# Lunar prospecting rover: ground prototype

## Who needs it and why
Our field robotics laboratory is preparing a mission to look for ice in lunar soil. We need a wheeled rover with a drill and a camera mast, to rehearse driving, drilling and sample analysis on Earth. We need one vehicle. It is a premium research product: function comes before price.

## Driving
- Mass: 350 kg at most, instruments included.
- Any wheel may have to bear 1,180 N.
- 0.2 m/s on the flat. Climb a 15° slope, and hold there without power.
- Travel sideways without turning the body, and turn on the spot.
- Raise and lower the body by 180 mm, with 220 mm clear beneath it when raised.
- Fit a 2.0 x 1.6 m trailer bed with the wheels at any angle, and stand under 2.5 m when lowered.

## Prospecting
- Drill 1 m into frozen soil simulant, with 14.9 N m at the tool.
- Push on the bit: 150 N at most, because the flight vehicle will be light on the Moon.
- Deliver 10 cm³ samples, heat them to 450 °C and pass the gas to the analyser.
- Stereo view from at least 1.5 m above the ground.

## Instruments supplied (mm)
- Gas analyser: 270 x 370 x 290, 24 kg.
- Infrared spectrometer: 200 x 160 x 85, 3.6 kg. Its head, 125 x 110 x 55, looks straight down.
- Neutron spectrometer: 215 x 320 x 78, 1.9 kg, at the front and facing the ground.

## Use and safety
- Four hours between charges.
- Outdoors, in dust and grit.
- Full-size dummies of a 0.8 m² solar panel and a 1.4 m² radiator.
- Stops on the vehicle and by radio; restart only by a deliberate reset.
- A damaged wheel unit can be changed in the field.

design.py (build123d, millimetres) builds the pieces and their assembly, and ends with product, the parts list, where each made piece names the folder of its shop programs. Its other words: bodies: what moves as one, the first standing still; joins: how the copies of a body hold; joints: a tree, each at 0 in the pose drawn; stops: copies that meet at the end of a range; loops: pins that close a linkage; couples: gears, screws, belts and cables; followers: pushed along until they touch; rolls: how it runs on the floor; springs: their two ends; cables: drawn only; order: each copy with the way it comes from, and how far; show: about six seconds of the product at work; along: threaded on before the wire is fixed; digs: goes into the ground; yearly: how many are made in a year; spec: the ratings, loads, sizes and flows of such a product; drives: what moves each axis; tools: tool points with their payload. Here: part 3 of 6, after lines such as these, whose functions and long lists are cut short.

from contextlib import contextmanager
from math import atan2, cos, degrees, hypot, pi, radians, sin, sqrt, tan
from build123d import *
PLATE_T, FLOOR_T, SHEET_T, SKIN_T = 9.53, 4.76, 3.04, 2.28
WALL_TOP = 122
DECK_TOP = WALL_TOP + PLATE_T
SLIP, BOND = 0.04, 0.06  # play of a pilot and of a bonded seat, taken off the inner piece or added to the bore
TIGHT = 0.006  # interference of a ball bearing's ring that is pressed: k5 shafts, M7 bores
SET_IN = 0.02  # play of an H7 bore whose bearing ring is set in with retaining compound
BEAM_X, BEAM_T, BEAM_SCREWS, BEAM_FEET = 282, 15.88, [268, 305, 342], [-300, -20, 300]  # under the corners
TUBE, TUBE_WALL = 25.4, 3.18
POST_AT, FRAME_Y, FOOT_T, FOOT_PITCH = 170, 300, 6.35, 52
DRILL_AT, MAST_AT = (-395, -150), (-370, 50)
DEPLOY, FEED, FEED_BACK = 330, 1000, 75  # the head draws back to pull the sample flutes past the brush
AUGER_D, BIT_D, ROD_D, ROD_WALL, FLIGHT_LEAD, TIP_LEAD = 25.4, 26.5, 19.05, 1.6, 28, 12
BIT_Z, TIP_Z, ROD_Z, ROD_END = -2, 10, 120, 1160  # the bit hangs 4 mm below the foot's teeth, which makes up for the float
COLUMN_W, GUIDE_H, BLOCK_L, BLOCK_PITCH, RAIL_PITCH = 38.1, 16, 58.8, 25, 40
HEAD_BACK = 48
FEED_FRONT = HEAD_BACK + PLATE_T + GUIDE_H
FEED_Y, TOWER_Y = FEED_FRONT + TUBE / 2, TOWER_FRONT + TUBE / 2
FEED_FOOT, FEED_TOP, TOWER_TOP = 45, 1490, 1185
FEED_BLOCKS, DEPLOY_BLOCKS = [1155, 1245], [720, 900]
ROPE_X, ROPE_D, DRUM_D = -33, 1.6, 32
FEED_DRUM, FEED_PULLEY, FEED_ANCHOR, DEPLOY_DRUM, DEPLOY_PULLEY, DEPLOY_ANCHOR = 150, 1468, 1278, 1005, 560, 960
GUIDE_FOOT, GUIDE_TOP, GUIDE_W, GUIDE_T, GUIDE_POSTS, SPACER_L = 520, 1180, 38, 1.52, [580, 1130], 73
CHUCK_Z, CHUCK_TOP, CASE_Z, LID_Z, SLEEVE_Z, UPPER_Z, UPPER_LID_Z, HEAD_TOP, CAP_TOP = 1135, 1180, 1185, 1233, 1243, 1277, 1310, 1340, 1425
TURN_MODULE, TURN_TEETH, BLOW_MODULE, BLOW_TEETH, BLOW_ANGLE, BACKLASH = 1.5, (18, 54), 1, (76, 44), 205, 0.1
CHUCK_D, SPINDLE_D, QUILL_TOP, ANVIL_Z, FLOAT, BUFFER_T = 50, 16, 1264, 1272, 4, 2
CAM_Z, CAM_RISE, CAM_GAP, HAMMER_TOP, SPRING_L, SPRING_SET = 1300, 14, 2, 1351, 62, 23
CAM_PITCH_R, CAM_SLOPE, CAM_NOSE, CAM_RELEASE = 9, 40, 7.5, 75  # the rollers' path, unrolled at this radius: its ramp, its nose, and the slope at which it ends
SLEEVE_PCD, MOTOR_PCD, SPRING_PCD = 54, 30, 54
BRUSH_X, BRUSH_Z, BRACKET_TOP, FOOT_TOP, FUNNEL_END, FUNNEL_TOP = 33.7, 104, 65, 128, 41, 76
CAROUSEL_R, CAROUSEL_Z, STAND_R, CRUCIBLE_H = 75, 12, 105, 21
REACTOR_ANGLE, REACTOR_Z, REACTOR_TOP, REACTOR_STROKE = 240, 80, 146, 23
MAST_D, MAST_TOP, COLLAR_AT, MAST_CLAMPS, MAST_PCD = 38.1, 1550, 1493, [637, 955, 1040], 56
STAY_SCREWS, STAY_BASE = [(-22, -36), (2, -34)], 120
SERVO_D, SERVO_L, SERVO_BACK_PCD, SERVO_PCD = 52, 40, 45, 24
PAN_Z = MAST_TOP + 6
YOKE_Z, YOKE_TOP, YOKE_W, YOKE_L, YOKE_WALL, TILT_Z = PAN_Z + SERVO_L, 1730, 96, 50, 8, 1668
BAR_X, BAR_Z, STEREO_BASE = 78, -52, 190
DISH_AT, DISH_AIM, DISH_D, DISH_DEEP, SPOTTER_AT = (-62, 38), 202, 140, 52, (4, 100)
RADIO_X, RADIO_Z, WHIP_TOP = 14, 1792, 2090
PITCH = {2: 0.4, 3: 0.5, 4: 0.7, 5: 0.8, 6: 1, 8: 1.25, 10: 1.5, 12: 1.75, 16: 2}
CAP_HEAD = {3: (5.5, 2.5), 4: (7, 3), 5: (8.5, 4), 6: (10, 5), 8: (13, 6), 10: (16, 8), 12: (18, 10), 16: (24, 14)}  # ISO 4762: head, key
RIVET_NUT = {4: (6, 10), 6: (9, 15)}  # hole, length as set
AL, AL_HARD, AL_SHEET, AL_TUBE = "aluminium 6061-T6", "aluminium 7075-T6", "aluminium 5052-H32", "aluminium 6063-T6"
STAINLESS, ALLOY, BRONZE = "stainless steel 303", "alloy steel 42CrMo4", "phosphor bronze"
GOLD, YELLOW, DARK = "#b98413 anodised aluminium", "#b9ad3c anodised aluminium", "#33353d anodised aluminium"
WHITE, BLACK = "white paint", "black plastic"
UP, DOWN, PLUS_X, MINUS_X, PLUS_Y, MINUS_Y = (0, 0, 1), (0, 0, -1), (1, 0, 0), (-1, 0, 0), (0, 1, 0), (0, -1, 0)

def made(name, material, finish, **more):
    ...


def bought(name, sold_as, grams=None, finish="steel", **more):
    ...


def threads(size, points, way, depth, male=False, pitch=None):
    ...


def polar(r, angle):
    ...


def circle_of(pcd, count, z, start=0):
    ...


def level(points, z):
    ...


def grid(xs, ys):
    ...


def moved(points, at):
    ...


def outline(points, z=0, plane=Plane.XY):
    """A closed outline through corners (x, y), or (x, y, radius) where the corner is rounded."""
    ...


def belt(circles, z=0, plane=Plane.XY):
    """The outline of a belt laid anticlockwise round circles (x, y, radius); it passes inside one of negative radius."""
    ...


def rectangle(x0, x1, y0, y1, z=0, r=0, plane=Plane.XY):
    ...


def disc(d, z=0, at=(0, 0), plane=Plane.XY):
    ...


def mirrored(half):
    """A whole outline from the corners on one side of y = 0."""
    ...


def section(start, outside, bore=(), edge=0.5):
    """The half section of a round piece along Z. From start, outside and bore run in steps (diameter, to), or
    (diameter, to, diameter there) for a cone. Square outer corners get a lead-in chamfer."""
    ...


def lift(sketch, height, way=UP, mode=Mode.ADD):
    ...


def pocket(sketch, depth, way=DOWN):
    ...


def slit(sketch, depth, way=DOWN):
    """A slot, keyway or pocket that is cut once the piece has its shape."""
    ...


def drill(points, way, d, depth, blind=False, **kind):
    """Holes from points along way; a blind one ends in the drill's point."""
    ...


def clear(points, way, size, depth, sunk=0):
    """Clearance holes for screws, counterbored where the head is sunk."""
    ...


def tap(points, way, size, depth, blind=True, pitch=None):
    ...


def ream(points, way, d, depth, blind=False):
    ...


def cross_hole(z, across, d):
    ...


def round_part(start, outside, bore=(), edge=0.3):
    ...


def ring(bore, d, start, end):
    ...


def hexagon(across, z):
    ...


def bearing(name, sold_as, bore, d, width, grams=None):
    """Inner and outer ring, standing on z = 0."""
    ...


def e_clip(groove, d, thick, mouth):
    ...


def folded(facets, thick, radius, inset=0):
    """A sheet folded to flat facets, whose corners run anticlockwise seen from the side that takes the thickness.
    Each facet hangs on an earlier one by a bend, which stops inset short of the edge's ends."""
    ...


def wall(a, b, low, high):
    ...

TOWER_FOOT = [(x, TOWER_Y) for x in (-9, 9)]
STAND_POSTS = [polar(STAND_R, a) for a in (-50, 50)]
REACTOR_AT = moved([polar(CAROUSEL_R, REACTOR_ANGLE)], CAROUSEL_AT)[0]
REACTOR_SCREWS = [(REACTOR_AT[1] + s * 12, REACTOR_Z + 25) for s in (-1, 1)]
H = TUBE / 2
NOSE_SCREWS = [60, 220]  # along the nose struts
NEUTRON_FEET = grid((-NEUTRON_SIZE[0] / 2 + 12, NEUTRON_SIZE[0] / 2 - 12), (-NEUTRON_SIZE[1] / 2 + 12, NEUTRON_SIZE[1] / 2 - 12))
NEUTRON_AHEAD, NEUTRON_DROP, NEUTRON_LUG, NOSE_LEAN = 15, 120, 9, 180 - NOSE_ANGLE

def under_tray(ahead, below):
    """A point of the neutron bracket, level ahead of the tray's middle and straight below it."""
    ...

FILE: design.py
@made("Neutron bracket", AL, YELLOW)
def make_neutron_bracket():
    """Drawn flat: x up the tray, y out from it. Its lower edge is level, so that the spectrometer faces the ground."""
    top, half, feet_x = NEUTRON_DROP - NEUTRON_LUG, 108, [x for x, y in NEUTRON_FEET if y > 0]
    with BuildPart() as p:
        lift(outline([(-half, 0), (half, 0), (half, 8), (*under_tray(84, top), 3), under_tray(122, top), under_tray(122, NEUTRON_DROP),
                      under_tray(-92, NEUTRON_DROP), under_tray(-92, top), (*under_tray(-73, top), 3), (-half, 8)]), PLATE_T)
        pocket(outline([(-75, 14, 8), (83, 14, 8), (*under_tray(70, top - 3), 8), (*under_tray(-45, top - 3), 8)]), PLATE_T, UP)
        tap([(x, 0, PLATE_T / 2) for x in feet_x], PLUS_Y, 4, 8)
        clear([(*under_tray(NEUTRON_AHEAD + x, top), PLATE_T / 2) for x in feet_x], (*polar(1, NOSE_LEAN + 90), 0), 4, NEUTRON_LUG)
    return p.part


@made("Neutron tray", AL, YELLOW)
def make_neutron_tray():
    half = (NOSE_SCREWS[1] - NOSE_SCREWS[0]) / 2
    with BuildPart() as p:
        lift(rectangle(-half - 36, half + 36, -FRAME_Y - H, FRAME_Y + H, 0, 10), PLATE_T)
        for s in (-1, 1):
            pocket(rectangle(-half, half, s * 225 - 50, s * 225 + 50, 0, 20), PLATE_T, UP)
        clear(level(grid((-half, half), (-FRAME_Y, FRAME_Y)), 0), UP, 4, PLATE_T)
        clear(level(NEUTRON_FEET, 0), UP, 4, PLATE_T, sunk=4.5)
    return p.part


# ---------------------------------------------------------------- drill: tower, slides and winches

SIDE = COLUMN_W / 2
FEED_RAIL = (FEED_BLOCKS[0] - FEED - BLOCK_L / 2, FEED_BLOCKS[1] + FEED_BACK + BLOCK_L / 2)
DEPLOY_RAIL = (DEPLOY_BLOCKS[0] - DEPLOY - BLOCK_L / 2, DEPLOY_BLOCKS[1] + BLOCK_L / 2)
BLOCK_HOLES = grid((-BLOCK_PITCH / 2, BLOCK_PITCH / 2), (-BLOCK_PITCH / 2, BLOCK_PITCH / 2))
WINCH_SCREWS, LUG_SCREWS, BRACKET_SCREWS = [-30, -42], [-8, 8], [(x, 55) for x in (-9, 9)]


def rail_screws(rail):
    count = int((rail[1] - rail[0] - 20) // RAIL_PITCH)
    return [(rail[0] + rail[1]) / 2 + RAIL_PITCH * (k - count / 2) for k in range(count + 1)]


def column(y, low, high, rail, drum, pulley):
    """A box tube with its seats for rail, end stops, winch and pulley."""
    lift(rectangle(-SIDE, SIDE, y - H, y + H, low), high - low)
    pocket(rectangle(TUBE_WALL - SIDE, SIDE - TUBE_WALL, y - H + TUBE_WALL, y + H - TUBE_WALL, high), high - low)
    tap([(0, y - H, z) for z in rail_screws(rail) + [rail[0] - 8, rail[1] + 8]], PLUS_Y, 3, TUBE_WALL, blind=False)
    drill([(SIDE, y, drum)], MINUS_X, 9, TUBE_WALL)
    ream([(-SIDE, y, drum)], PLUS_X, 10, TUBE_WALL)
    drill([(SIDE, y, drum + z) for z in WINCH_SCREWS], MINUS_X, RIVET_NUT[4][0], TUBE_WALL)
    ream([(-SIDE, y, pulley)], PLUS_X, 8, COLUMN_W)


def inner_screws(y, points, size):
    """Screws that bear inside the back wall, reached through the front wall."""
    drill([(x, y - H, z) for x, z in points], PLUS_Y, CAP_HEAD[size][0] + 0.5, TUBE_WALL)
    clear([(x, y + H, z) for x, z in points], MINUS_Y, size, TUBE_WALL)


@made("Drill tower", AL_TUBE, DARK)
def make_drill_tower():
    with BuildPart() as p:
        column(TOWER_Y, DECK_TOP, TOWER_TOP, DEPLOY_RAIL, DEPLOY_DRUM, DEPLOY_PULLEY)
        inner_screws(TOWER_Y, [(0, z + 8) for z in MAST_CLAMPS], 5)
        clear([(0, TOWER_Y + H, DECK_TOP + z) for z in (30, 55)], MINUS_Y, 5, TUBE_WALL)
    return p.part


@made("Tower plug", AL, "aluminium")
def make_tower_plug():
    x, y = SIDE - TUBE_WALL - 0.1, H - TUBE_WALL - 0.1
    with BuildPart() as p:
        lift(rectangle(-x, x, TOWER_Y - y, TOWER_Y + y, DECK_TOP), 70)
        tap(level(TOWER_FOOT, DECK_TOP), UP, 6, 17)
        tap([(0, TOWER_Y + y, DECK_TOP + z) for z in (30, 55)], MINUS_Y, 5, 2 * y, blind=False)
    return p.part


@bought("Tower cap", "ribbed end plug for tube 38.1x25.4x3.2", 12, BLACK)
def make_tower_cap():
    with BuildPart() as p:
        lift(rectangle(-25, 25, -16, 16, 0, 3), 4)
        lift(rectangle(TUBE_WALL - SIDE, SIDE - TUBE_WALL, TUBE_WALL - H, H - TUBE_WALL), 12, DOWN)
    return p.part


@made("Feed column", AL_TUBE, DARK)
def make_feed_column():
    with BuildPart() as p:
        column(FEED_Y, FEED_FOOT, FEED_TOP, FEED_RAIL, FEED_DRUM, FEED_PULLEY)
        inner_screws(FEED_Y, [(x, at + z) for at in DEPLOY_BLOCKS for x, z in BLOCK_HOLES], 3)
        clear([(x, FEED_Y + H, z) for x, z in BRACKET_SCREWS], MINUS_Y, 5, TUBE)
        clear([(SIDE, FEED_Y, z) for z in GUIDE_POSTS], MINUS_X, 5, COLUMN_W)
        drill([(-SIDE, FEED_Y, DEPLOY_ANCHOR + z) for z in LUG_SCREWS], PLUS_X, RIVET_NUT[4][0], TUBE_WALL)
    return p.part


def guide_rail(rail):
    with BuildPart() as p:
        lift(outline([(x, y) for y, x in mirrored([(0, -7.5), (-5, -7.5), (-6.5, -6), (-8, -7.5), (-10, -7.5)])], rail[0]), rail[1] - rail[0])
        clear([(0, -10, z) for z in rail_screws(rail)], PLUS_Y, 3, 10, sunk=4.5)
    return p.part


def guide_block():
    with BuildPart() as p:
        lift(outline([(x, y) for y, x in mirrored([(-GUIDE_H, -16), (-4, -16), (-4, -7.55), (-5, -7.55), (-6.5, -6.05), (-8, -7.55), (-10.05, -7.55)])], -BLOCK_L / 2), BLOCK_L)
        drill([(x, -GUIDE_H, z) for x, z in BLOCK_HOLES], PLUS_Y, 3, 4)
    return p.part


for _name, _rail in (("Feed", FEED_RAIL), ("Deployment", DEPLOY_RAIL)):
    _sold_as = f"linear guide MGN15H, rail {_rail[1] - _rail[0]:.0f} mm"
    bought(f"{_name} rail", _sold_as, round(1.06 * (_rail[1] - _rail[0])))(lambda rail=_rail: guide_rail(rail))
    bought(f"{_name} block", _sold_as, 92, threads=threads(3, [(x, -GUIDE_H, z) for x, z in BLOCK_HOLES], PLUS_Y, 4))(guide_block)


@bought("End stop", "end stop with built-in limit switch, 24 V 1 A", 15, BLACK)
def make_end_stop():
    with BuildPart() as p:
        lift(rectangle(-15, 15, -14, 0, -8, 2), 16)
        clear([(0, -14, 0)], PLUS_Y, 3, 14, sunk=8.5)
    return p.part


WINCH = "brushless worm gear motor 42 mm with encoder, self-locking, 48 V 60 W, 3 N m, 8 N m peak"
DRUM_PIN, DRUM_W, DRUM_START = -59, 30, SIDE + 2
ROPE_HOLES = [DRUM_START + 3.5, DRUM_START + DRUM_W + 0.5]  # between them lie the feed's 10.7 turns, and over 2 dead turns of each rope
BALL_D, BALL_SEAT, BALL_R = 4.8, 5, 11


@bought("Winch motor", WINCH, 620, "#5c3a1e paint")
def make_winch_motor():
    with BuildPart() as p:
        lift(rectangle(-21, 21, -21, 21, SIDE, 6, Plane.YZ), 42, PLUS_X)
        lift(rectangle(-12, 12, -50, 0, SIDE, 4, Plane.YZ), 4, PLUS_X)
        lift(disc(40, 21, (SIDE + 21.5, 0)), 62)
        for z in (-12, 12):  # its gearbox cover's screws
            lift(disc(7, 21, (SIDE + 28, z), Plane.XZ), 2, MINUS_Y)
        drill([(SIDE, 0, 0)], PLUS_X, 8.05, 30)
        clear([(SIDE, 0, z) for z in WINCH_SCREWS], PLUS_X, 4, 4)
    return p.part


@bought("Winch shaft", WINCH, 40)
def make_winch_shaft():
    with BuildPart() as p:
        lift(disc(7.98, DRUM_PIN - 5, plane=Plane.YZ), SIDE + 34.9 - DRUM_PIN, PLUS_X)
        ream([(DRUM_PIN, -4, 0)], PLUS_Y, 3, 8)
    return p.part


@bought("Capstan bush", "flanged plain bush 8x10x5.5, PTFE lined bronze", 2, "bronze")
def make_capstan_bush():
    return round_part(-4.5, [(10, 0), (15, 1)], [(8.04, 1)])


@made("Capstan", AL, "aluminium")
def make_capstan():
    """Each rope is threaded out through its hole from a pocket in the end face, where its swaged ball stays."""
    near, far, barrel = DRUM_START, DRUM_START + DRUM_W + 4, DRUM_D - ROPE_D
    with BuildPart() as p:
        revolve(section(near, [(DRUM_D + 5, near + 2), (barrel, far - 2), (DRUM_D + 5, far), (16, 5 - DRUM_PIN)], [(8, 5 - DRUM_PIN)], 0.3), Axis.Z)
        for z, way in ((near, UP), (far, DOWN)):
            drill([(BALL_R, 0, z)], way, BALL_SEAT, 6.5, blind=True)
        drill([(barrel / 2, 0, z) for z in ROPE_HOLES], MINUS_X, 2, barrel / 2 - BALL_R - 2)
        cross_hole(-DRUM_PIN, 16, 3)
    return p.part


@bought("Rope ball", "swaged ball end 4.8 mm for 1.6 mm wire rope, 1.7 kN", 0.4, "stainless steel")
def make_rope_ball():
    with BuildPart() as p:
        Sphere(BALL_D / 2)
    return p.part


@made("Pulley", "acetal (POM)", "#7d8a52 plastic")
def make_pulley():
    groove, end = -ROPE_X, SIDE + 19.8
    with BuildPart() as p:
        revolve(section(SIDE + 0.2, [(16, groove - 4), (DRUM_D + 5, groove - 1.5), (DRUM_D - ROPE_D, groove + 1.5), (DRUM_D + 5, end)], [(8.1, end)], 0.3), Axis.Z)
    return p.part


def shoulder_screw(name, length, grams):
    def make():
        with BuildPart() as p:
            revolve(section(-11, [(6, 0), (7.98, length), (13, length + 5.5)], edge=0.3), Axis.Z)
            pocket(hexagon(4, length + 5.5), 3.3)
        return p.part
    bought(name, f"shoulder screw ISO 7379 8x{length} M6", grams, "blackened steel", threads=threads(6, [(0, 0, 0)], DOWN, 11, True))(make)


AXLE_L = 60  # the pulley's axle bears in both walls of the column
AXLE_END = SIDE + 20 - AXLE_L
shoulder_screw("Pulley bolt", AXLE_L, 31)
shoulder_screw("Brush bolt", 20, 16)
shoulder_screw("Auger bolt", CHUCK_D, 27)
bought("Pulley washer", "ISO7089 M8")(lambda: ring(8.4, 16, 0, 1.6))


@bought("Pulley nut", "ISO7040 M6")
def make_pulley_nut():
    with BuildPart() as p:
        lift(hexagon(10, 0), 5.2)
        revolve(section(5.2, [(9.4, 7, 8)], edge=0), Axis.Z)
        pocket(disc(6), 7, UP)
    return p.part


@bought("Rope anchor", "wire rope anchor and tensioner M5 for 1.6 mm rope, with load cell 1 kN", 8, "stainless steel", threads=threads(5, [(0, 0, 0)], DOWN, 6, True))
def make_rope_anchor():
    """It reads the difference of the two ropes' pull: the weight on the bit, or on the foot."""
    with BuildPart() as p:
        lift(hexagon(8, 0), 16)
        lift(disc(5), 6, DOWN)
    return p.part


@made("Rope lug", AL, DARK)
def make_rope_lug():
    reach = TOWER_Y - DRUM_D / 2 - FEED_Y
    with BuildPart() as p:
        lift(belt([(0, LUG_SCREWS[0], 7), (reach, 0, 6), (0, LUG_SCREWS[1], 7)]), FOOT_T)
        clear([(0, y, 0) for y in LUG_SCREWS], UP, 4, FOOT_T)
        tap([(reach, 0, 0)], UP, 5, FOOT_T, blind=False)
    return p.part


@made("Lug spacer", AL_SHEET, DARK)
def make_lug_spacer():
    """Keeps the moving lug off the tower's side."""
    with BuildPart() as p:
        lift(rectangle(-8, 8, LUG_SCREWS[0] - 7, LUG_SCREWS[1] + 7, 0, 3), SKIN_T)
        clear([(0, y, 0) for y in LUG_SCREWS], UP, 4, SKIN_T)
    return p.part


@made("Spacer post", AL, "aluminium")
def make_spacer_post():
    with BuildPart() as p:
        lift(disc(12), SPACER_L)
        tap([(0, 0, 0)], UP, 5, 14)
        tap([(0, 0, SPACER_L)], DOWN, 5, 14)
    return p.part


@made("Cable guide", AL_SHEET, "#3a3a4c anodised aluminium")
def make_cable_guide():
    x1, y, thick = -SIDE - SPACER_L, FEED_Y - 14, GUIDE_T
    x0 = x1 - GUIDE_W
    with BuildPart() as p:
        add(folded([wall((x1, y), (x0, y), GUIDE_FOOT, GUIDE_TOP), wall((x0, y), (x0, y + 26), GUIDE_FOOT, GUIDE_TOP), wall((x1, y + 26), (x1, y), GUIDE_FOOT, GUIDE_TOP)], thick, 2))
        for z in range(GUIDE_FOOT + 14, GUIDE_TOP - 14, 20):
            pocket(rectangle(x0 + 9, x1 - 9, z, z + 5, -y, 0, Plane.XZ), thick, PLUS_Y)
        clear([(x1, FEED_Y, z) for z in GUIDE_POSTS], MINUS_X, 5, thick)
    return p.part


# ---------------------------------------------------------------- drill: foot, brush and auger below the roof

FOOT_Z, FOOT_SLOT, FOOT_TEETH, FOOT_D = 2, 6.35, 4, 31
BRUSH_WINDOW = ((AUGER_D - 4) / 2, BRUSH_Z - 16, BRUSH_Z + 15, 9.525)  # in the foot's +x side: floor, from, to, width
POST_FACE, POST_T, CHAMBER = 17.5, 12, (-8.5, 7)  # y of the brush's post, and of the room that it turns in
SHROUD_SCREWS, SHROUD_END, SHROUD_TOP = [(58, BRUSH_Z - 18), (60, BRUSH_Z + 18)], 65, BRUSH_Z + 28


def by_brush(points, y):
    return [(x, y, z) for x, z in points]


@made("Foot bracket", AL, DARK)
def make_foot_bracket():
    with BuildPart() as p:
        lift(outline([(-22, -22, 12), (50, -22, 12), (70, 8, 10), (70, 34, 4), (SIDE, 46, 10), (SIDE, FEED_FRONT), (-SIDE, FEED_FRONT), (-22, 20, 10)], FEED_FOOT), BRACKET_TOP - FEED_FOOT)
        lift(rectangle(BRUSH_X - 12, SHROUD_END + 1, POST_FACE, POST_FACE + POST_T, BRACKET_TOP, 2), BRUSH_Z + 24 - BRACKET_TOP)
        pocket(disc(32, BRACKET_TOP), BRACKET_TOP - FEED_FOOT)
        ream([(BRUSH_X, 0, BRACKET_TOP)], DOWN, 20, BRACKET_TOP - FEED_FOOT)
        tap([(x, FEED_FRONT, z) for x, z in BRACKET_SCREWS], MINUS_Y, 5, 16)
        tap([(BRUSH_X, POST_FACE + POST_T, BRUSH_Z)], MINUS_Y, 6, POST_T, blind=False)
        tap(by_brush(SHROUD_SCREWS, POST_FACE + POST_T), MINUS_Y, 4, POST_T, blind=False)
    return p.part


@made("Drill foot", STAINLESS, "stainless steel")
def make_drill_foot():
    """It reaches up past the brush, so that the bit never leaves it and the auger bears against it."""
    with BuildPart() as p:
        revolve(section(FOOT_Z, [(36, FEED_FOOT), (32.09, BRACKET_TOP), (FOOT_D, FOOT_TOP)], [(32, 12), (BIT_D + 0.3, FOOT_TOP)]), Axis.Z)
        keyway(*BRUSH_WINDOW, 0)
        for k in range(4):  # teeth that bite the ground
            slit(Rot(0, 0, 45 * k) * rectangle(-20, 20, -FOOT_SLOT / 2, FOOT_SLOT / 2, FOOT_Z), FOOT_TEETH, UP)
    return p.part


@made("Funnel", STAINLESS, "stainless steel")
def make_funnel():
    return round_part(FUNNEL_END, [(20.06, BRACKET_TOP), (24, FUNNEL_TOP, 34)], [(17, BRACKET_TOP), (17, FUNNEL_TOP, 31)])


def shroud_outline(start, y):
    return outline([(start, FUNNEL_TOP + 0.3), (SHROUD_END, FUNNEL_TOP + 0.3, 4), (SHROUD_END, SHROUD_TOP, 12), (start, SHROUD_TOP)], -y, Plane.XZ)


@made("Brush shroud", "ASA", BLACK)
def make_brush_shroud():
    """Hugs the foot round its window, and leads all that the brush takes off down into the funnel."""
    near, far = CHAMBER
    sill = BRUSH_WINDOW[1] - BRUSH_WINDOW[3] / 2
    room = [(0, sill), (FOOT_D / 2 + 1, sill), (BRUSH_X - 12, FUNNEL_TOP), (BRUSH_X + 12, FUNNEL_TOP), (BRUSH_X + 26, BRUSH_Z - 4, 20), (BRUSH_X + 26, BRUSH_Z + 26, 24), (0, BRUSH_Z + 26)]
    with BuildPart() as p:
        lift(shroud_outline(11, near), POST_FACE - near, PLUS_Y)
        pocket(outline(room, -near, Plane.XZ), far - near, PLUS_Y)
        pocket(disc(FOOT_D + 0.5, SHROUD_TOP), SHROUD_TOP - FUNNEL_TOP)
        drill([(BRUSH_X, POST_FACE, BRUSH_Z)], MINUS_Y, 20, POST_FACE - far)
        clear(by_brush(SHROUD_SCREWS, POST_FACE), MINUS_Y, 4, POST_FACE - near)
    return p.part


@made("Brush cover", AL_SHEET, DARK)
def make_brush_cover():
    """Drawn flat: x from the auger, y up."""
    with BuildPart() as p:
        lift(Rot(-90, 0, 0) * shroud_outline(13.5, 0), GUIDE_T)
        clear(level(SHROUD_SCREWS, 0), UP, 4, GUIDE_T)
    return p.part


@bought("Brush wheel", "brass wire wheel brush 50 mm, bore 8", 25, "brass")
def make_brush_wheel():
    """Its bristles reach the floor of the flutes, which turn it like a worm wheel; drawn bent back to the auger's outside"""
    return round_part(0.2, [(14, 14), (2 * BRUSH_X - AUGER_D, 19.8)], [(8.1, 19.8)])


TIP_SPIGOT, TIP_GROOVE, TIP_BORE, BIT_STUD, PROBE_END = 14, 8, 8.5, 12, BIT_Z + 5
RUN_OUT = 360 * ((ROD_Z - TIP_Z) % TIP_LEAD) / TIP_LEAD  # the angle at which the tip's land hands the cuttings on to the flight


def tip_section():
    return section(TIP_Z, [(AUGER_D, ROD_Z), (ROD_D - 2 * ROD_WALL - BOND, ROD_Z + TIP_SPIGOT)], edge=0)


@made("Auger tip", STAINLESS, "stainless steel")
def make_auger_tip():
    """They run right out at the top, their floor flush with the rod."""
    start = TIP_Z - TIP_LEAD
    groove = Solid.sweep(rectangle(ROD_D / 2, AUGER_D / 2 + 1, start, start + TIP_GROOVE, plane=Plane.XZ), Edge.make_helix(TIP_LEAD, TIP_LEAD, AUGER_D / 2, (0, 0, start)), is_frenet=True)
    with BuildPart() as p:
        revolve(tip_section(), Axis.Z)
        for k in range(int((ROD_Z - start) / TIP_LEAD) + 1):
            add(Pos(0, 0, k * TIP_LEAD) * groove, mode=Mode.SUBTRACT, clean=False)
        drill([(0, 0, ROD_Z + TIP_SPIGOT)], DOWN, TIP_BORE, ROD_Z + TIP_SPIGOT - TIP_Z)
        tap([(0, 0, TIP_Z)], UP, 10, BIT_STUD + 3)
    return p.part


@bought("Temperature probe", "Pt1000 probe in a steel sheath 4x130, with collar", 12, "stainless steel")
def make_temperature_probe():
    """It is fast in the tip's upper end, and reaches down into the bit."""
    top = ROD_Z + TIP_SPIGOT
    return round_part(PROBE_END, [(4, top - 12), (TIP_BORE - BOND, top)])


@bought("Probe plug", "micro plug and socket, 2 poles, 5x13", 1, BLACK)
def make_probe_plug():
    """In the spindle's end; the lead has 100 mm of slack in the rod, to unplug the auger."""
    return round_part(-7, [(5 - BOND, 6)])


@bought("Drill bit", "tungsten carbide bit 26.5 mm with hollow M10 stud", 30, "blackened steel", threads=threads(10, [(0, 0, TIP_Z)], UP, BIT_STUD, True))
def make_drill_bit():
    """It cuts 0.55 mm of clearance round the auger."""
    with BuildPart() as p:
        revolve(section(BIT_Z, [(2, BIT_Z + 4, BIT_D), (BIT_D, TIP_Z - 3), (BIT_D, TIP_Z, AUGER_D), (10, TIP_Z + BIT_STUD)], [(0, PROBE_END - 0.2), (4.1, TIP_Z + BIT_STUD)], 0), Axis.Z)
        for s in (-1, 1):
            pocket(disc(14, BIT_Z, (0, s * 15)), TIP_Z - BIT_Z, UP)
    return p.part


@made("Auger rod", "stainless steel 304", "stainless steel")
def make_auger_rod():
    with BuildPart() as p:
        revolve(section(ROD_Z, [(ROD_D, ROD_END)], [(ROD_D - 2 * ROD_WALL, ROD_END)], 0), Axis.Z)
        cross_hole(AUGER_BOLT, ROD_D, 8)
    return p.part


FLIGHT_WIRE, FLIGHT_TURNS = 3, 35
FLIGHT_R = (ROD_D + FLIGHT_WIRE) / 2 + 0.05


@made("Auger flight", "stainless steel 304", "stainless steel")
def make_auger_flight():
    """Steep flutes: a wound wire brazed to the rod, which is too long for the lathe"""
    path = Edge.make_helix(FLIGHT_LEAD, FLIGHT_LEAD, FLIGHT_R)
    turn = Solid.sweep(disc(FLIGHT_WIRE, 0, (FLIGHT_R, 0), Plane.XZ), path, is_frenet=True)
    ends = sorted(turn.faces().filter_by(GeomType.PLANE), key=lambda face: face.center().Z)
    skin = [Pos(0, 0, k * FLIGHT_LEAD) * face for k in range(FLIGHT_TURNS) for face in turn.faces() if face.geom_type != GeomType.PLANE]
    return Solid(Shell([ends[0], *skin, Pos(0, 0, (FLIGHT_TURNS - 1) * FLIGHT_LEAD) * ends[1]]))


# ---------------------------------------------------------------- drill: head

TURN_AT = (TURN_MODULE * sum(TURN_TEETH) / 2, 0)
BLOW_AT = polar(BLOW_MODULE * sum(BLOW_TEETH) / 2, BLOW_ANGLE)
CASE_FLOOR, UPPER_FLOOR = CASE_Z + 12, UPPER_Z + 10

SPINDLE_BEARINGS, CAM_BEARING, SPINDLE_SEAT = [CASE_Z + 3, LID_Z], UPPER_Z + 2, 37
LID_SEAT = SPINDLE_SEAT + SET_IN  # so that the ring can't fret
CASE_SCREWS = [(-35, 41), (35, 41), polar(48, 225), polar(48, 305)]
BACK_SCREWS = grid((-29, 29), (CASE_Z + 9, CASE_Z + 26))
UPPER_SCREWS = [tuple(Vector(BLOW_AT) + polar(45, BLOW_ANGLE + a))[:2] for a in (-115, 0, 115)]
SLEEVE_SCREWS = [polar(SLEEVE_PCD / 2, BLOW_ANGLE + a) for a in (70, 143, 217, 290)]
# Two dowels locate each housing on the next
CASE_DOWELS = [(0, -48), (-22, 43)]
SLEEVE_DOWELS = [polar(SLEEVE_PCD / 2, BLOW_ANGLE + a) for a in (106, 254)]
UPPER_DOWELS = moved([polar(45, BLOW_ANGLE + 57)], BLOW_AT) + [polar(28.3, BLOW_ANGLE + 180)]
GEAR_Z, GEAR_W, GEAR_PIN = CASE_Z + 29, 14, CASE_Z + 22
CAM_GEAR_Z, CAM_GEAR_W, BLOW_PIN = UPPER_FLOOR + 2, 8, UPPER_FLOOR + 16
AUGER_BOLT, CHUCK_PIN, STEM_D, BOSS_D, BOSS_FLAT = CHUCK_Z + 12, CHUCK_TOP - 7, 12, 15, 6.5
ROLLER_R, KEY_Z, KEY_ANGLE, HAMMER_SEAT, BUSH_END = 5, 1332, 120, HAMMER_TOP - 4, CAM_Z + CAM_RISE + 1
KEY_D, KEY_TIP, KEY_SHOULDER, KEY_END, TONGUE_W, TONGUE_FILLET = 10, 10.5, 16, 31.5, 4.7, 0.762  # the hammer's key, with its levels from the hammer's axis
FOLLOWER_Z, CAM_LIFT = CAM_Z + CAM_GAP + ROLLER_R, CAM_RISE - CAM_GAP  # the hammer lands on the anvil or its buffer, and never on the cam
# Keyways: floor, from, to, width, and the side that they lie on
LEAD_WAY, DRIVE_WAY, HAMMER_WAY = (5, ROD_END - 2, SLEEVE_Z + 5, 3.175, 90), (5.3, GEAR_Z - 9, GEAR_Z + 19, 4.763, 0), (KEY_TIP - 0.5, BUSH_END, KEY_Z + 7, 4.763, 90)
PINION_BORE, QUILL_D, JOURNAL_D, HAMMER_D, SHANK_D, STEM_SEAT = 10, 25 + TIGHT, 20 + TIGHT, 29.95, ROD_D - 0.05, SPINDLE_D - 0.04
QUILL_END, QUILL_WAY, CLIP_Z = CHUCK_TOP + BUFFER_T + FLOAT, (4.8, 10.3), QUILL_TOP + BUFFER_T  # the quill's keyway: width, reach
bearing("Cam bearing", "ball bearing 6904, 20x37x9", 20, SPINDLE_SEAT, 9, 37)


def teeth(module, count, z):
    """An involute spur gear of 20 degrees; a tooth points along x."""
    pitch = module * count / 2
    base, root, tip = pitch * cos(radians(20)), pitch - 1.25 * module, pitch + module
    involute = lambda r: sqrt((r / base) ** 2 - 1) - atan2(sqrt(r * r - base * base), base) if r > base else 0
    half = lambda r: degrees((pi * module / 2 - BACKLASH) / (2 * pitch) + involute(pitch) - involute(r))
    low, edges = max(base, root), []
    for k in range(count):
        at = lambda r, side, k=k: Vector(*polar(r, 360 * k / count + side * half(r)), z)
        for side in (-1, 1):
            edges.append(Edge.make_three_point_arc(at(low, side), at((low + tip) / 2, side), at(tip, side)))
            if low > root:
                edges.append(Edge.make_line(at(root, side), at(low, side)))
        edges += [Edge.make_line(at(tip, -1), at(tip, 1)), Edge.make_line(at(root, 1), at(root, -1, k + 1))]
    return Face(Wire(edges))


def keyway(floor, start, end, wide, side):
    slit(Rot(0, 0, side) * belt([(0, start, wide / 2), (0, end, wide / 2)], floor, Plane.YZ), 10, (*polar(1, side), 0))


CARRIAGE_SCREWS = [(x, at + y) for at in FEED_BLOCKS for x, y in BLOCK_HOLES]


@made("Head carriage", AL, DARK)
def make_head_carriage():
    """Drawn flat: x across, y up, z from the guide blocks toward the head. The two blocks have a static safety of 4.3 at the drives' peaks."""
    with BuildPart() as p:
        lift(rectangle(-40, 40, FEED_BLOCKS[0] - 22, FEED_ANCHOR + 9, 0, 6), PLATE_T)
        clear(level(CARRIAGE_SCREWS, PLATE_T), DOWN, 3, PLATE_T, sunk=3)
        clear(level(BACK_SCREWS, 0), UP, 5, PLATE_T)
        tap([(ROPE_X, FEED_ANCHOR, 0)], UP, 5, PLATE_T, blind=False)
    return p.part


def case_outline(z, lip=0):
    """A lip runs out at the pinion's end, which passes the roof, the oven's stand and the floor."""
    return belt([(0, -4, 49 + lip), (*TURN_AT, 25), (36, HEAD_BACK - 6, 6), (-36, HEAD_BACK - 6, 6), (-12, 0, 40 + lip)], z)


@made("Rotary case", AL, DARK)
def make_rotary_case():
    with BuildPart() as p:
        lift(case_outline(CASE_Z), LID_Z - CASE_Z)
        pocket(belt([(0, 0, 43.5), (*TURN_AT, 20)], LID_Z), LID_Z - CASE_FLOOR)
        pocket(disc(SPINDLE_SEAT, CASE_FLOOR), CASE_FLOOR - SPINDLE_BEARINGS[0])
        pocket(disc(SPINDLE_SEAT - 4, CASE_FLOOR), CASE_FLOOR - CASE_Z)
        tap(level(CASE_SCREWS, LID_Z), DOWN, 4, 12)
        ream(level(CASE_DOWELS, LID_Z), DOWN, 4, 6, blind=True)
        tap([(x, HEAD_BACK, z) for x, z in BACK_SCREWS], MINUS_Y, 5, 8)
    return p.part


@bought("Spindle buffer", "urethane washer 15.5x23x2, 90 Shore A", 1, "black rubber", material="rubber PU")
def make_spindle_buffer():
    """One at each end of the spindle's float."""
    return round_part(0, [(23, BUFFER_T)], [(SPINDLE_D - 0.5, BUFFER_T)], 0)


@made("Rotary lid", AL, DARK)
def make_rotary_lid():
    thick = SLEEVE_Z - LID_Z
    with BuildPart() as p:
        lift(case_outline(LID_Z), thick)
        lift(case_outline(SLEEVE_Z, 5), 3, DOWN)
        pocket(disc(LID_SEAT, LID_Z), 7, UP)
        pocket(disc(SPINDLE_SEAT - 4, LID_Z), thick, UP)
        pocket(disc(20, LID_Z, TURN_AT), thick, UP)
        clear(level(CASE_SCREWS, LID_Z), UP, 4, thick)
        clear(level(SLEEVE_SCREWS, LID_Z) + moved(circle_of(MOTOR_PCD, 4, LID_Z, 45), TURN_AT), UP, 4, thick, sunk=4.5)
        ream(level(CASE_DOWELS, LID_Z), UP, 4, 6, blind=True)
        ream(level(SLEEVE_DOWELS, SLEEVE_Z), DOWN, 4, 6, blind=True)
    return p.part


@made("Spindle", ALLOY, "steel")
def make_spindle():
    """Its top is the anvil. It slides on a key in the gear, so that no blow reaches a bearing; it is drawn hanging, and rises to the hammer when the bit is loaded."""
    with BuildPart() as p:
        revolve(section(ROD_END, [(SHANK_D, CHUCK_TOP), (STEM_SEAT, CLIP_Z), (12, CLIP_Z + 1.4), (STEM_SEAT, ANVIL_Z)], edge=0.3), Axis.Z)
        cross_hole(CHUCK_PIN, ROD_D, 6)
        ream([(0, 4.5, ROD_END)], UP, 5, 6.5, blind=True)
        keyway(*LEAD_WAY)  # for the probe's lead
        keyway(*DRIVE_WAY)
    return p.part


@bought("Spindle key", "parallel key 3/16 in square, round ends, hardened", 5)
def make_spindle_key():
    floor, start, end, wide, _ = DRIVE_WAY
    with BuildPart() as p:
        lift(belt([(0, start, wide / 2 - 0.01), (0, end, wide / 2 - 0.01)], floor, Plane.YZ), wide, PLUS_X)
    return p.part


@bought("Spindle clip", "DIN6799 12")
def make_spindle_clip():
    return e_clip(12, 23, 1.3, 10.2)


@made("Chuck", AL, YELLOW)
def make_chuck():
    with BuildPart() as p:
        revolve(section(CHUCK_Z, [(CHUCK_D - 10, CHUCK_Z + 4, CHUCK_D), (CHUCK_D, CHUCK_TOP)], [(ROD_D + 0.05, CHUCK_TOP)]), Axis.Z)
        cross_hole(AUGER_BOLT, CHUCK_D, 8)
        cross_hole(CHUCK_PIN, CHUCK_D, 6)
        for angle, z in [(45 + 90 * k, CHUCK_Z + 30) for k in range(4)] + [(s * 90, AUGER_BOLT) for s in (-1, 1)]:  # for a pin spanner
            drill([(*polar(CHUCK_D / 2, angle), z)], (*polar(-1, angle), 0), 8, 8, blind=True)
    return p.part


def spur_gear(module, count, z, wide, hub, hub_end, bore, pin_z, pin):
    with BuildPart() as p:
        lift(teeth(module, count, z), wide)
        lift(disc(hub, min(z, hub_end)), abs(hub_end - z))
        pocket(disc(bore, min(z, hub_end)), 60, UP)
        cross_hole(pin_z, hub, pin)
    return p.part


def quill_section(disc_d=TURN_MODULE * (TURN_TEETH[1] + 2)):
    return section(QUILL_END, [(QUILL_D, SPINDLE_BEARINGS[0] + 7), (28, GEAR_Z), (disc_d, GEAR_Z + GEAR_W), (28, SPINDLE_BEARINGS[1]), (QUILL_D, SPINDLE_BEARINGS[1] + 8), (24.7, QUILL_TOP)],
                   [(SPINDLE_D, QUILL_TOP)], 0.3)


@made("Spindle gear", ALLOY, "steel")
def make_spindle_gear():
    """A gear on a hollow quill, which runs in the two bearings and carries the slip ring."""
    wide, reach = QUILL_WAY
    with BuildPart() as p:
        revolve(quill_section(40), Axis.Z)
        lift(teeth(TURN_MODULE, TURN_TEETH[1], GEAR_Z) - disc(30, GEAR_Z), GEAR_W)
        slit(rectangle(0, reach, -wide / 2, wide / 2, QUILL_TOP), QUILL_TOP - QUILL_END)
        drill([(0, QUILL_D / 2, SLEEVE_Z)], MINUS_Y, 3, (QUILL_D - SPINDLE_D) / 2 + 0.2)  # for the probe's lead
    return p.part


@made("Rotary pinion", ALLOY, "steel")
def make_rotary_pinion():
    return spur_gear(TURN_MODULE, TURN_TEETH[0], GEAR_Z, GEAR_W, 20, GEAR_PIN - 7, PINION_BORE, GEAR_PIN, 4)


@made("Hammer gear", ALLOY, "steel")
def make_hammer_gear():
    return spur_gear(BLOW_MODULE, BLOW_TEETH[0], CAM_GEAR_Z, CAM_GEAR_W, 20, BLOW_PIN + 6, PINION_BORE, BLOW_PIN, 4)


def gear_motor(name, sold_as, steps, shaft, grams):
    """Stands on z = 0 with its shaft down; steps are those of gearhead, motor and encoder."""
    def case():
        with BuildPart() as p:
            revolve(section(-2, [(20 - SLIP, 0), *steps], [(10.03, 25), (0, steps[-1][1])]), Axis.Z)
            drill(circle_of(MOTOR_PCD, 4, 0, 45), UP, 4, 10)
        return p.part

    def output():
        with BuildPart() as p:
            revolve(section(-shaft - 7, [(9.98, 24.9)]), Axis.Z)
            cross_hole(-shaft, 10, 4)
        return p.part
    bought(f"{name} motor", sold_as, grams, "#2b2d38 paint", threads=threads(4, circle_of(MOTOR_PCD, 4, 0, 45), UP, 10))(case)
    bought(f"{name} motor shaft", sold_as, 40)(output)


gear_motor("Rotary", "brushless gear motor 42 mm with encoder, 48 V 200 W, 360 rpm, 5.3 N m", [(42, 60), (40, 118), (34, 132)], SLEEVE_Z - GEAR_PIN, 820)
gear_motor("Hammer", "brushless gear motor 40 mm with encoder, 48 V 200 W, 340 rpm, 5.2 N m", [(40, 22), (36, 56), (36, 68, 46), (46, 96)], HEAD_TOP - BLOW_PIN, 600)


@bought("Slip ring stator", "through-bore slip ring 25 mm, 4 ways, 1 A", 50, BLACK)
def make_slip_ring_stator():
    return ring(35.1, 46 - BOND, SLEEVE_Z + 2, SLEEVE_Z + 20)


@bought("Slip ring rotor", "through-bore slip ring 25 mm, 4 ways, 1 A", 25, "brass")
def make_slip_ring_rotor():
    return ring(24.7 + BOND, 35, SLEEVE_Z + 2, SLEEVE_Z + 20)


@made("Anvil sleeve", AL, YELLOW)
def make_anvil_sleeve():
    with BuildPart() as p:
        revolve(section(SLEEVE_Z, [(63, UPPER_Z)], [(46, UPPER_Z)], 0.5), Axis.Z)
        clear(level(SLEEVE_SCREWS, SLEEVE_Z), UP, 4, UPPER_Z - SLEEVE_Z)
        for z, way in ((SLEEVE_Z, UP), (UPPER_Z, DOWN)):
            ream(level(SLEEVE_DOWELS, z), way, 4, 6, blind=True)
        drill([(-31.5, 0, SLEEVE_Z + 24)], PLUS_X, 5, 9)  # lead of the slip ring, potted
    return p.part


def upper_outline(z):
    return belt([(0, 0, 32), (*BLOW_AT, 50)], z)


@made("Hammer case", AL, DARK)
def make_hammer_case():
    with BuildPart() as p:
        lift(upper_outline(UPPER_Z), UPPER_LID_Z - UPPER_Z)
        pocket(belt([(0, 0, 24.5), (*BLOW_AT, 40.5)], UPPER_LID_Z), UPPER_LID_Z - UPPER_FLOOR)
        pocket(disc(SPINDLE_SEAT, UPPER_FLOOR), UPPER_FLOOR - CAM_BEARING)
        pocket(disc(SPINDLE_SEAT - 4, UPPER_FLOOR), UPPER_FLOOR - UPPER_Z)
        ream(level(SLEEVE_DOWELS, UPPER_Z), UP, 4, 6, blind=True)
        ream(level(UPPER_DOWELS, UPPER_LID_Z), DOWN, 4, 6, blind=True)
        tap(level(SLEEVE_SCREWS, UPPER_Z), UP, 4, 6.6)
        tap(level(UPPER_SCREWS, UPPER_LID_Z), DOWN, 4, 12)
    return p.part


@made("Hammer lid", AL, YELLOW)
def make_hammer_lid():
    thick = HEAD_TOP - UPPER_LID_Z
    with BuildPart() as p:
        lift(upper_outline(UPPER_LID_Z), thick)
        pocket(disc(70, UPPER_LID_Z, BLOW_AT), thick - 6, UP)
        pocket(disc(20, UPPER_LID_Z, BLOW_AT), thick, UP)
        pocket(disc(34, UPPER_LID_Z), thick, UP)
        ream(level(UPPER_DOWELS, UPPER_LID_Z), UP, 4, 6, blind=True)
        clear(level(UPPER_SCREWS, HEAD_TOP), DOWN, 4, thick)
        clear(moved(circle_of(MOTOR_PCD, 4, HEAD_TOP, 45), BLOW_AT), DOWN, 4, 6)
        tap(circle_of(SPRING_PCD, 3, HEAD_TOP, BLOW_ANGLE + 60), DOWN, 4, 9)
        ream([(*polar(32, BLOW_ANGLE + KEY_ANGLE), KEY_Z)], (*polar(-1, BLOW_ANGLE + KEY_ANGLE), 0), KEY_D, 16)
    return p.part


@bought("Hammer bush", "flanged plain bush 30x34, graphite bronze, with a cross hole", 52, "bronze")
def make_hammer_bush():
    with BuildPart() as p:
        revolve(section(BUSH_END, [(34, HEAD_TOP), (38, HEAD_TOP + 2)], [(30.03, HEAD_TOP + 2)], 0.3), Axis.Z)
        drill([(0, 17, KEY_Z)], MINUS_Y, KEY_D + 0.5, 4)
    return p.part


@bought("Hammer buffer", "urethane ring 30.5x37x5, 90 Shore A", 2, "black rubber", material="rubber PU")
def make_hammer_buffer():
    """It takes the blows while the bit is off the ground."""
    return round_part(HEAD_TOP + 2, [(37, HAMMER_SEAT)], [(30.5, HAMMER_SEAT)], 0)


CAM_D, CAM_BORE = 29, BOSS_D + 1.5


def cam_section(disc_d=BLOW_MODULE * (BLOW_TEETH[1] + 2)):
    top, crown = CAM_GEAR_Z + CAM_GEAR_W, CAM_Z + CAM_RISE + 0.2
    return section(CAM_BEARING, [(JOURNAL_D, CAM_BEARING + 9), (24, CAM_GEAR_Z), (disc_d, top), (CAM_D, crown)], [(STEM_D + 0.5, top), (CAM_BORE, crown)], 0)


def roller_path():
    """(way along, height, slope) of a roller's axis over one lobe, unrolled: up a straight ramp and round the nose, whose top is at 0."""
    nose = [(-CAM_NOSE * sin(radians(a)), FOLLOWER_Z + CAM_LIFT - CAM_NOSE * (1 - cos(radians(a))), a) for a in range(CAM_SLOPE, -CAM_RELEASE - 1, -5)]
    along, up = polar(1, CAM_SLOPE)
    return [(nose[0][0] - back * along, nose[0][1] - back * up, CAM_SLOPE) for back in range(23, 0, -1)] + nose


def cam_track(r, above=0):
    """The points at which a roller touches one lobe at the radius r; above lifts them square off its face."""
    points = []
    for way, z, slope in roller_path():
        out = r  # along the roller's axis
        for _ in range(12):
            lean = atan2(CAM_PITCH_R * tan(radians(slope)), out)
            out = sqrt(r**2 - (ROLLER_R * sin(lean)) ** 2)
        down, ahead = polar(ROLLER_R - above, degrees(lean))
        points.append(Vector(out, ahead, z - down).rotate(Axis.Z, degrees(way / CAM_PITCH_R)))
    return points


@made("Hammer cam", ALLOY, "steel")
def make_hammer_cam():
    """A gear that carries a face cam of two lobes. Each is the envelope of a roller, which so lies on it from end to end.
    The rollers ride over the rounded noses at 1.7 GPa at most, and leave them before the cliffs begin."""
    track = Face.make_surface_from_array_of_points([cam_track(CAM_BORE / 2 - 0.25 + k) for k in range(8)], 0.001)
    with BuildPart() as lobes:
        lift(disc(2 * CAM_D, CAM_Z), CAM_Z - CAM_BEARING + 1, DOWN)
        with PolarLocations(0, 2):
            add(Solid.extrude(track, (0, 0, -CAM_RISE - 1)))
    with BuildPart() as p:
        revolve(cam_section(CAM_D + 2), Axis.Z)
        lift(teeth(BLOW_MODULE, BLOW_TEETH[1], CAM_GEAR_Z) - disc(CAM_D, CAM_GEAR_Z), CAM_GEAR_W)
        add(lobes.part, mode=Mode.INTERSECT)
    return p.part


@made("Hammer", ALLOY, "steel")
def make_hammer():
    """Lifted 12 mm against 470 to 715 N, it lands with 4 J, twice in each of the cam's 580 turns a minute."""
    with BuildPart() as p:
        revolve(section(ANVIL_Z + FLOAT, [(STEM_D, FOLLOWER_Z - 6), (BOSS_D, BUSH_END + 1), (HAMMER_D, HAMMER_SEAT), (37, HAMMER_TOP)]), Axis.Z)
        drill([(0, BOSS_D / 2, FOLLOWER_Z)], MINUS_Y, 5, BOSS_D, tap=True, pitch=PITCH[5], counterbore=(8, BOSS_D / 2 - BOSS_FLAT))
        drill([(0, -BOSS_D / 2, FOLLOWER_Z)], PLUS_Y, 8, BOSS_D / 2 - BOSS_FLAT, spot_face=True)
        keyway(*HAMMER_WAY)
    return p.part


@bought("Cam follower", "stud track roller 10x6 on needles, crowned R500, M5 stud, 2.8 kN", 6, threads=threads(5, [(0, 0, 0)], DOWN, 6, True))
def make_cam_follower():
    with BuildPart() as p:
        revolve(section(-6, [(5, 0), (7, 1.2), (2 * ROLLER_R, 7.2)], edge=0.3), Axis.Z)
        pocket(hexagon(2.5, 7.2), 2.5)
    return p.part


@made("Hammer key", ALLOY, "steel")
def make_hammer_key():
    """Its flat tongue slides in the hammer's keyway and takes the cam's torque. It is set in with retaining compound, and drawn out by its thread."""
    with BuildPart() as p:
        revolve(section(KEY_TIP, [(KEY_D - SLIP, KEY_END)], edge=0.3), Axis.Z)
        for s in (-1, 1):
            slit(rectangle(s * TONGUE_W / 2, s * KEY_D, 0, KEY_SHOULDER, -KEY_D / 2, TONGUE_FILLET, Plane.YZ), KEY_D, PLUS_X)
        tap([(0, 0, KEY_END)], DOWN, 5, 8)
    return p.part


HAMMER_SPRING = {"wire": 4, "outer": 29, "active_coils": 8, "free_length": SPRING_L + SPRING_SET, "fitted_length": SPRING_L, "ends": "closed"}


@made("Hammer spring", "spring steel", "steel")
def make_hammer_spring():
    return round_part(0, [(29, SPRING_L)], [(21, SPRING_L)], 0)


@made("Spring cap", AL, DARK)
def make_spring_cap():
    seat = HAMMER_TOP + SPRING_L
    with BuildPart() as p:
        revolve(section(HEAD_TOP, [(63, HEAD_TOP + 5), (44, HEAD_TOP + 45), (37, CAP_TOP - 4), (44, CAP_TOP)], [(38.2, HAMMER_TOP + CAM_LIFT + 4), (31, seat), (0, CAP_TOP)]), Axis.Z)
        clear(circle_of(SPRING_PCD, 3, HEAD_TOP, 60), UP, 4, 5)
    return p.part


# ---------------------------------------------------------------- sample oven

SERVO = "servo actuator 52 mm with strain wave gear, absolute encoder and CAN driver, 24 V 30 W, 5 N m, 11 N m peak"
CRUCIBLES = [polar(CAROUSEL_R, a) for a in (-40, 0, 40)]
STAND_Z = FLOOR_T + SPACER_L
RIM_TOP, HEARTH_TOP = CAROUSEL_Z + SHEET_T + CRUCIBLE_H, 2 * FLOOR_T
REACTOR_FACE = -BEAM_X - BEAM_T / 2 - REACTOR_AT[0]  # from the reactor's axis to the front beam


@bought("Servo", SERVO, 270, "#3b3320 paint", threads=threads(3, circle_of(SERVO_BACK_PCD, 4, 0, 45), UP, 8))
def make_servo():
    with BuildPart() as p:
        revolve(section(0, [(SERVO_D, SERVO_L - 2)], [(0, SERVO_L - 12), (36.06, SERVO_L - 2)]), Axis.Z)
        drill(circle_of(SERVO_BACK_PCD, 4, 0, 45), UP, 3, 8)
    return p.part


@bought("Servo output", SERVO, 60, threads=threads(3, circle_of(SERVO_PCD, 4, SERVO_L, 45), DOWN, 8))
def make_servo_output():
    with BuildPart() as p:
        revolve(section(SERVO_L - 12, [(36, SERVO_L)]), Axis.Z)
        drill(circle_of(SERVO_PCD, 4, SERVO_L, 45), DOWN, 3, 8)
    return p.part


@made("Oven stand", AL, "aluminium")
def make_oven_stand():
    with BuildPart() as p:
        lift(belt([(0, 0, SERVO_D / 2 + 1), (*STAND_POSTS[0], 10), (*STAND_POSTS[1], 10)]), FLOOR_T)
        clear(circle_of(SERVO_BACK_PCD, 4, 0, 45), UP, 3, FLOOR_T)
        clear(level(STAND_POSTS, 0), UP, 5, FLOOR_T)
    return p.part


@made("Carousel", "stainless steel 304", "stainless steel")
def make_carousel():
    """Its thin spokes let 4 W of a crucible's heat through, and give until the crucible stands on the hearth."""
    with BuildPart() as p:
        lift(disc(38, CAROUSEL_Z), SHEET_T)
        for at in CRUCIBLES:
            lift(belt([(0, 0, 5), (*at, 5)], CAROUSEL_Z), SHEET_T)
            lift(disc(28, CAROUSEL_Z, at), SHEET_T)
        clear(circle_of(SERVO_PCD, 4, CAROUSEL_Z, 45), UP, 3, SHEET_T)
        drill(level(CRUCIBLES, CAROUSEL_Z), UP, 20.3, SHEET_T)
    return p.part


@made("Carousel hub", AL, "aluminium")
def make_carousel_hub():
    with BuildPart() as p:
        revolve(section(CAROUSEL_Z + SHEET_T, [(34, STAND_Z - SERVO_L)]), Axis.Z)
        clear(circle_of(SERVO_PCD, 4, STAND_Z - SERVO_L, 45), DOWN, 3, STAND_Z - SERVO_L - CAROUSEL_Z - SHEET_T)
    return p.part


@made("Crucible", STAINLESS, "stainless steel")
def make_crucible():
    """Holds 10 cubic centimetres. It stands loose in the carousel, and is lifted out through the drill's well to be emptied."""
    foot = HEARTH_TOP + 0.3 - CAROUSEL_Z - SHEET_T
    with BuildPart() as p:
        revolve(section(foot, [(20, 0), (28, CRUCIBLE_H)], [(0, 1.5), (25.6, CRUCIBLE_H)], 0.3), Axis.Z)
    return p.part


@bought("Hearth", "ceramic stand-off 22x4.8 with M4 stud", 6, "#e8e2d4 paint", material="ceramic", threads=threads(4, [(0, 0, FLOOR_T)], DOWN, FLOOR_T, True))
def make_hearth():
    """Takes the sealing force, and keeps the heat off the floor."""
    return round_part(0, [(4, FLOOR_T), (22, HEARTH_TOP)])


REACTOR = "crucible sealing head: insulated bell with graphite gasket, heater 24 V 100 W, thermocouple and thermal cut-out, on a self-locking linear actuator 24 V, 150 N"


@bought("Reactor actuator", REACTOR, 380, "#3b3320 paint", threads=threads(5, [(REACTOR_FACE, y - REACTOR_AT[1], z) for y, z in REACTOR_SCREWS], MINUS_X, 11))
def make_reactor_actuator():
    with BuildPart() as p:
        lift(disc(46, REACTOR_Z), REACTOR_TOP - REACTOR_Z)
        lift(rectangle(0, REACTOR_FACE, -20, 20, REACTOR_Z + 12, 2), WALL_TOP - REACTOR_Z - 12)
        pocket(disc(16.06, REACTOR_Z), 50, UP)
        drill([(REACTOR_FACE, y - REACTOR_AT[1], z) for y, z in REACTOR_SCREWS], MINUS_X, 5, 11)
    return p.part


@bought("Reactor", REACTOR, 260, "stainless steel")
def make_reactor():
    """The bell comes down round the crucible, and its gasket presses on the rim; the gas leaves through its rod."""
    with BuildPart() as p:
        revolve(section(RIM_TOP + 4, [(46, REACTOR_Z), (16, REACTOR_Z + 48)], [(29, RIM_TOP + REACTOR_STROKE), (3, REACTOR_Z + 48)]), Axis.Z)
    return p.part


# ---------------------------------------------------------------- mast

MAST_BORE, MAST_Z = MAST_D - 2 * TUBE_WALL, DECK_TOP + 8
CLAMP_T = 15.88
TOWER_BACK = (DRILL_AT[0] - MAST_AT[0], DRILL_AT[1] + TOWER_Y + H - MAST_AT[1])


@made("Mast tube", AL_TUBE, "#c4882e anodised aluminium")
def make_mast_tube():
    with BuildPart() as p:
        revolve(section(MAST_Z, [(MAST_D, MAST_TOP)], [(MAST_BORE, MAST_TOP)], 0), Axis.Z)
        cross_hole(MAST_Z + 20, MAST_D, 6)
        cross_hole(MAST_TOP - 15, MAST_D, 6)
    return p.part


@made("Mast foot", AL, GOLD)
def make_mast_foot():
    with BuildPart() as p:
        revolve(section(DECK_TOP, [(70, MAST_Z), (MAST_BORE - 0.2, MAST_Z + 50)]), Axis.Z)
        clear(circle_of(MAST_PCD, 4, DECK_TOP, 45), UP, 5, MAST_Z - DECK_TOP)
        cross_hole(MAST_Z + 20, MAST_BORE, 6)
    return p.part


@made("Mast top", AL, GOLD)
def make_mast_top():
    with BuildPart() as p:
        revolve(section(MAST_TOP - 30, [(MAST_BORE - 0.2, MAST_TOP), (SERVO_D + 2, PAN_Z)]), Axis.Z)
        clear(circle_of(SERVO_BACK_PCD, 4, PAN_Z, 45), DOWN, 3, PAN_Z - MAST_TOP)
        cross_hole(MAST_TOP - 15, MAST_BORE, 6)
    return p.part


PINCH_Y, PINCH_W, SLIT = 31, 12, 2


def pinch(thick, z):
    """The bore for the mast, its slit, and the screw across it."""
    pocket(disc(MAST_D + 0.1), thick, UP)
    slit(rectangle(-SLIT / 2, SLIT / 2, 0, 50), thick, UP)
    clear([(PINCH_W, PINCH_Y, z)], MINUS_X, 5, PINCH_W - SLIT / 2)
    tap([(-PINCH_W, PINCH_Y, z)], PLUS_X, 5, PINCH_W - SLIT / 2, blind=False)


def ears(*rest):
    return outline([(PINCH_W, PINCH_Y + 7, 2), (-PINCH_W, PINCH_Y + 7, 2), (-PINCH_W, 21, 5), *rest, (PINCH_W, 21, 5)])


@made("Mast clamp", AL, GOLD)
def make_mast_clamp():
    x, y = TOWER_BACK
    with BuildPart() as p:
        lift(ears((-28, 21, 10), (x - 15, y), (x + 15, y), (28, -22, 12), (28, 21, 10)), CLAMP_T)
        pinch(CLAMP_T, 8)
        tap([(x, y, 8)], PLUS_Y, 5, 10)
        tap(level(STAY_SCREWS, CLAMP_T), DOWN, 6, CLAMP_T, blind=False)
    return p.part


STAY_Z = MAST_CLAMPS[0] + CLAMP_T
STAY_FEET = [(-POST_AT - MAST_AT[0], s * STAY_BASE / 2 - MAST_AT[1]) for s in (-1, 1)]


@made("Mast stay", AL, GOLD)
def make_mast_stay():
    """Braces mast and drill tower to the upper frame; its wide holes take up the frame's welding."""
    with BuildPart() as p:
        lift(belt([(*STAY_SCREWS[0], 9), *((*at, 12) for at in STAY_FEET)]), PLATE_T)
        clear(level(STAY_SCREWS, 0), UP, 6, PLATE_T)
        drill(level(STAY_FEET, 0), UP, 8.5, PLATE_T)
    return p.part


@made("Loom collar", AL, GOLD)
def make_loom_collar():
    with BuildPart() as p:
        lift(ears((-24, 21, 6), (-24, -26, 20), (42, -26, 20), (42, 21, 20)), 2 * CLAMP_T + 6)
        pinch(2 * CLAMP_T + 6, 19)
        drill([(31, -3, 0)], UP, 15, 2 * CLAMP_T + 6)
    return p.part


HOOP_D, HOOP_BEND, HOOP_OUT, HOOP_SEAT, HOOP_Z = 4, 8, 28, 10, [1650, 1714]


def yoke_window():
    return rectangle(YOKE_Z + 44, YOKE_TOP - 24, -15, 15, YOKE_WALL + 1 - YOKE_W / 2, 7, Plane.YZ)


@made("Yoke", AL, GOLD)
def make_yoke():
    """Drawn lying: x across the head, y up, z forward."""
    half = YOKE_W / 2
    with BuildPart() as p:
        lift(rectangle(-half, half, YOKE_Z, YOKE_TOP, -YOKE_L / 2, 10), YOKE_L)
        pocket(rectangle(YOKE_WALL - half, half - YOKE_WALL, YOKE_Z + YOKE_WALL, YOKE_TOP - 12, YOKE_L / 2, 9), YOKE_L)
        slit(yoke_window(), YOKE_WALL + 1, MINUS_X)
        drill([(YOKE_WALL / 2 - half, y, YOKE_L / 2) for y in HOOP_Z], DOWN, HOOP_D + 0.1, HOOP_SEAT + 1, blind=True)
        pan = [(x, z) for x, z, _ in circle_of(SERVO_PCD, 4, 0, 45)]
        clear([(x, YOKE_Z, z) for x, z in pan], PLUS_Y, 3, YOKE_WALL)
        drill([(x, YOKE_TOP, z) for x, z in pan if z < 0], MINUS_Y, 6, 12)  # for the driver
        clear([(half, TILT_Z + y, z) for y, z, _ in circle_of(SERVO_BACK_PCD, 4, 0, 45)], MINUS_X, 3, YOKE_WALL)
        clear([(0, YOKE_TOP, RADIO_X)], MINUS_Y, 6, 12)
        clear([(-half, YOKE_Z + 20, z) for z in (-14, 6)], PLUS_X, 3, YOKE_WALL)
    return p.part


@made("Guard hoop", "stainless steel 304", "stainless steel")
def make_guard_hoop():
    """Drawn flat: x out of the yoke's face, y up."""
    low, high = HOOP_Z
    with BuildPart() as p:
        with BuildLine() as path:
            FilletPolyline((-HOOP_SEAT, low), (HOOP_OUT, low), (HOOP_OUT, high), (-HOOP_SEAT, high), radius=HOOP_BEND)
        sweep(disc(HOOP_D, -HOOP_SEAT, (low, 0), Plane.YZ), path.wire())
    return p.part


def by_dish(ahead, above):
    """A point of the cradle, from the dish's foot."""
    return tuple(Vector(DISH_AT) + polar(ahead, DISH_AIM) + polar(above, DISH_AIM - 90))[:2]


DISH_WAY, SPOTTER_SCREWS = (*polar(1, DISH_AIM), 0), [by_dish(SPOTTER_AT[0] + d, SPOTTER_AT[1]) for d in (-10, 10)]


@made("Tilt cradle", AL, GOLD)
def make_tilt_cradle():
    """Drawn flat: x forward, y up, about the tilt axis."""
    x, y = SPOTTER_AT
    arm = [(-16, -14, 10), (-16, y + 9, 4), (x + 19, y + 9, 4), (x + 19, y - 9, 4), (0, y - 9, 6), (0, -34, 15)]
    with BuildPart() as p:
        lift(outline([(-19, -19, 15), (34, -19, 12), (BAR_X - 22, BAR_Z), (BAR_X + 22, BAR_Z), (BAR_X + 22, BAR_Z + 18, 8), (24, 19, 20), *((*by_dish(u, v), r) for u, v, r in arm)]), PLATE_T)
        clear(circle_of(SERVO_PCD, 4, 0, 45), UP, 3, PLATE_T)
        tap([(BAR_X + s * 12, BAR_Z, PLATE_T / 2) for s in (-1, 1)], PLUS_Y, 4, 9)
        tap([(*DISH_AT, PLATE_T / 2)], -Vector(DISH_WAY), 5, 16, blind=False)
        clear(level(SPOTTER_SCREWS, 0), UP, 3, PLATE_T)
    return p.part


@made("Camera bar", AL, DARK)
def make_camera_bar():
    with BuildPart() as p:
        lift(rectangle(-24, 24, -STEREO_BASE / 2 - 22, STEREO_BASE / 2 + 22, 0, 5), FLOOR_T, DOWN)
        clear([(s * 12, 0, 0) for s in (-1, 1)], DOWN, 4, FLOOR_T)
        clear(level(grid((-10, 10), (-STEREO_BASE / 2, STEREO_BASE / 2)), 0), DOWN, 3, FLOOR_T)
    return p.part


def camera(wide, length, lens, lens_l):
    """Hangs under z = 0 and looks along x."""
    with BuildPart() as p:
        lift(rectangle(-wide / 2, wide / 2, -wide, 0, -length / 2, 4, Plane.YZ), length, PLUS_X)
        if lens:
            add(facing((length / 2, 0, -wide / 2), PLUS_X) * round_part(0, [(lens - 8, 0.55 * lens_l), (lens, lens_l)], [(0, lens_l - 3), (lens - 6, lens_l)]))
        drill([(s * 10, 0, 0) for s in (-1, 1)], DOWN, 3, 6)
    return p.part


CAMERA_THREADS = threads(3, [(s * 10, 0, 0) for s in (-1, 1)], DOWN, 6)
bought("Stereo camera", "GigE camera with 8 mm lens, 12 V 4 W", 330, "#33261f paint", threads=CAMERA_THREADS)(lambda: camera(42, 62, 36, 58))
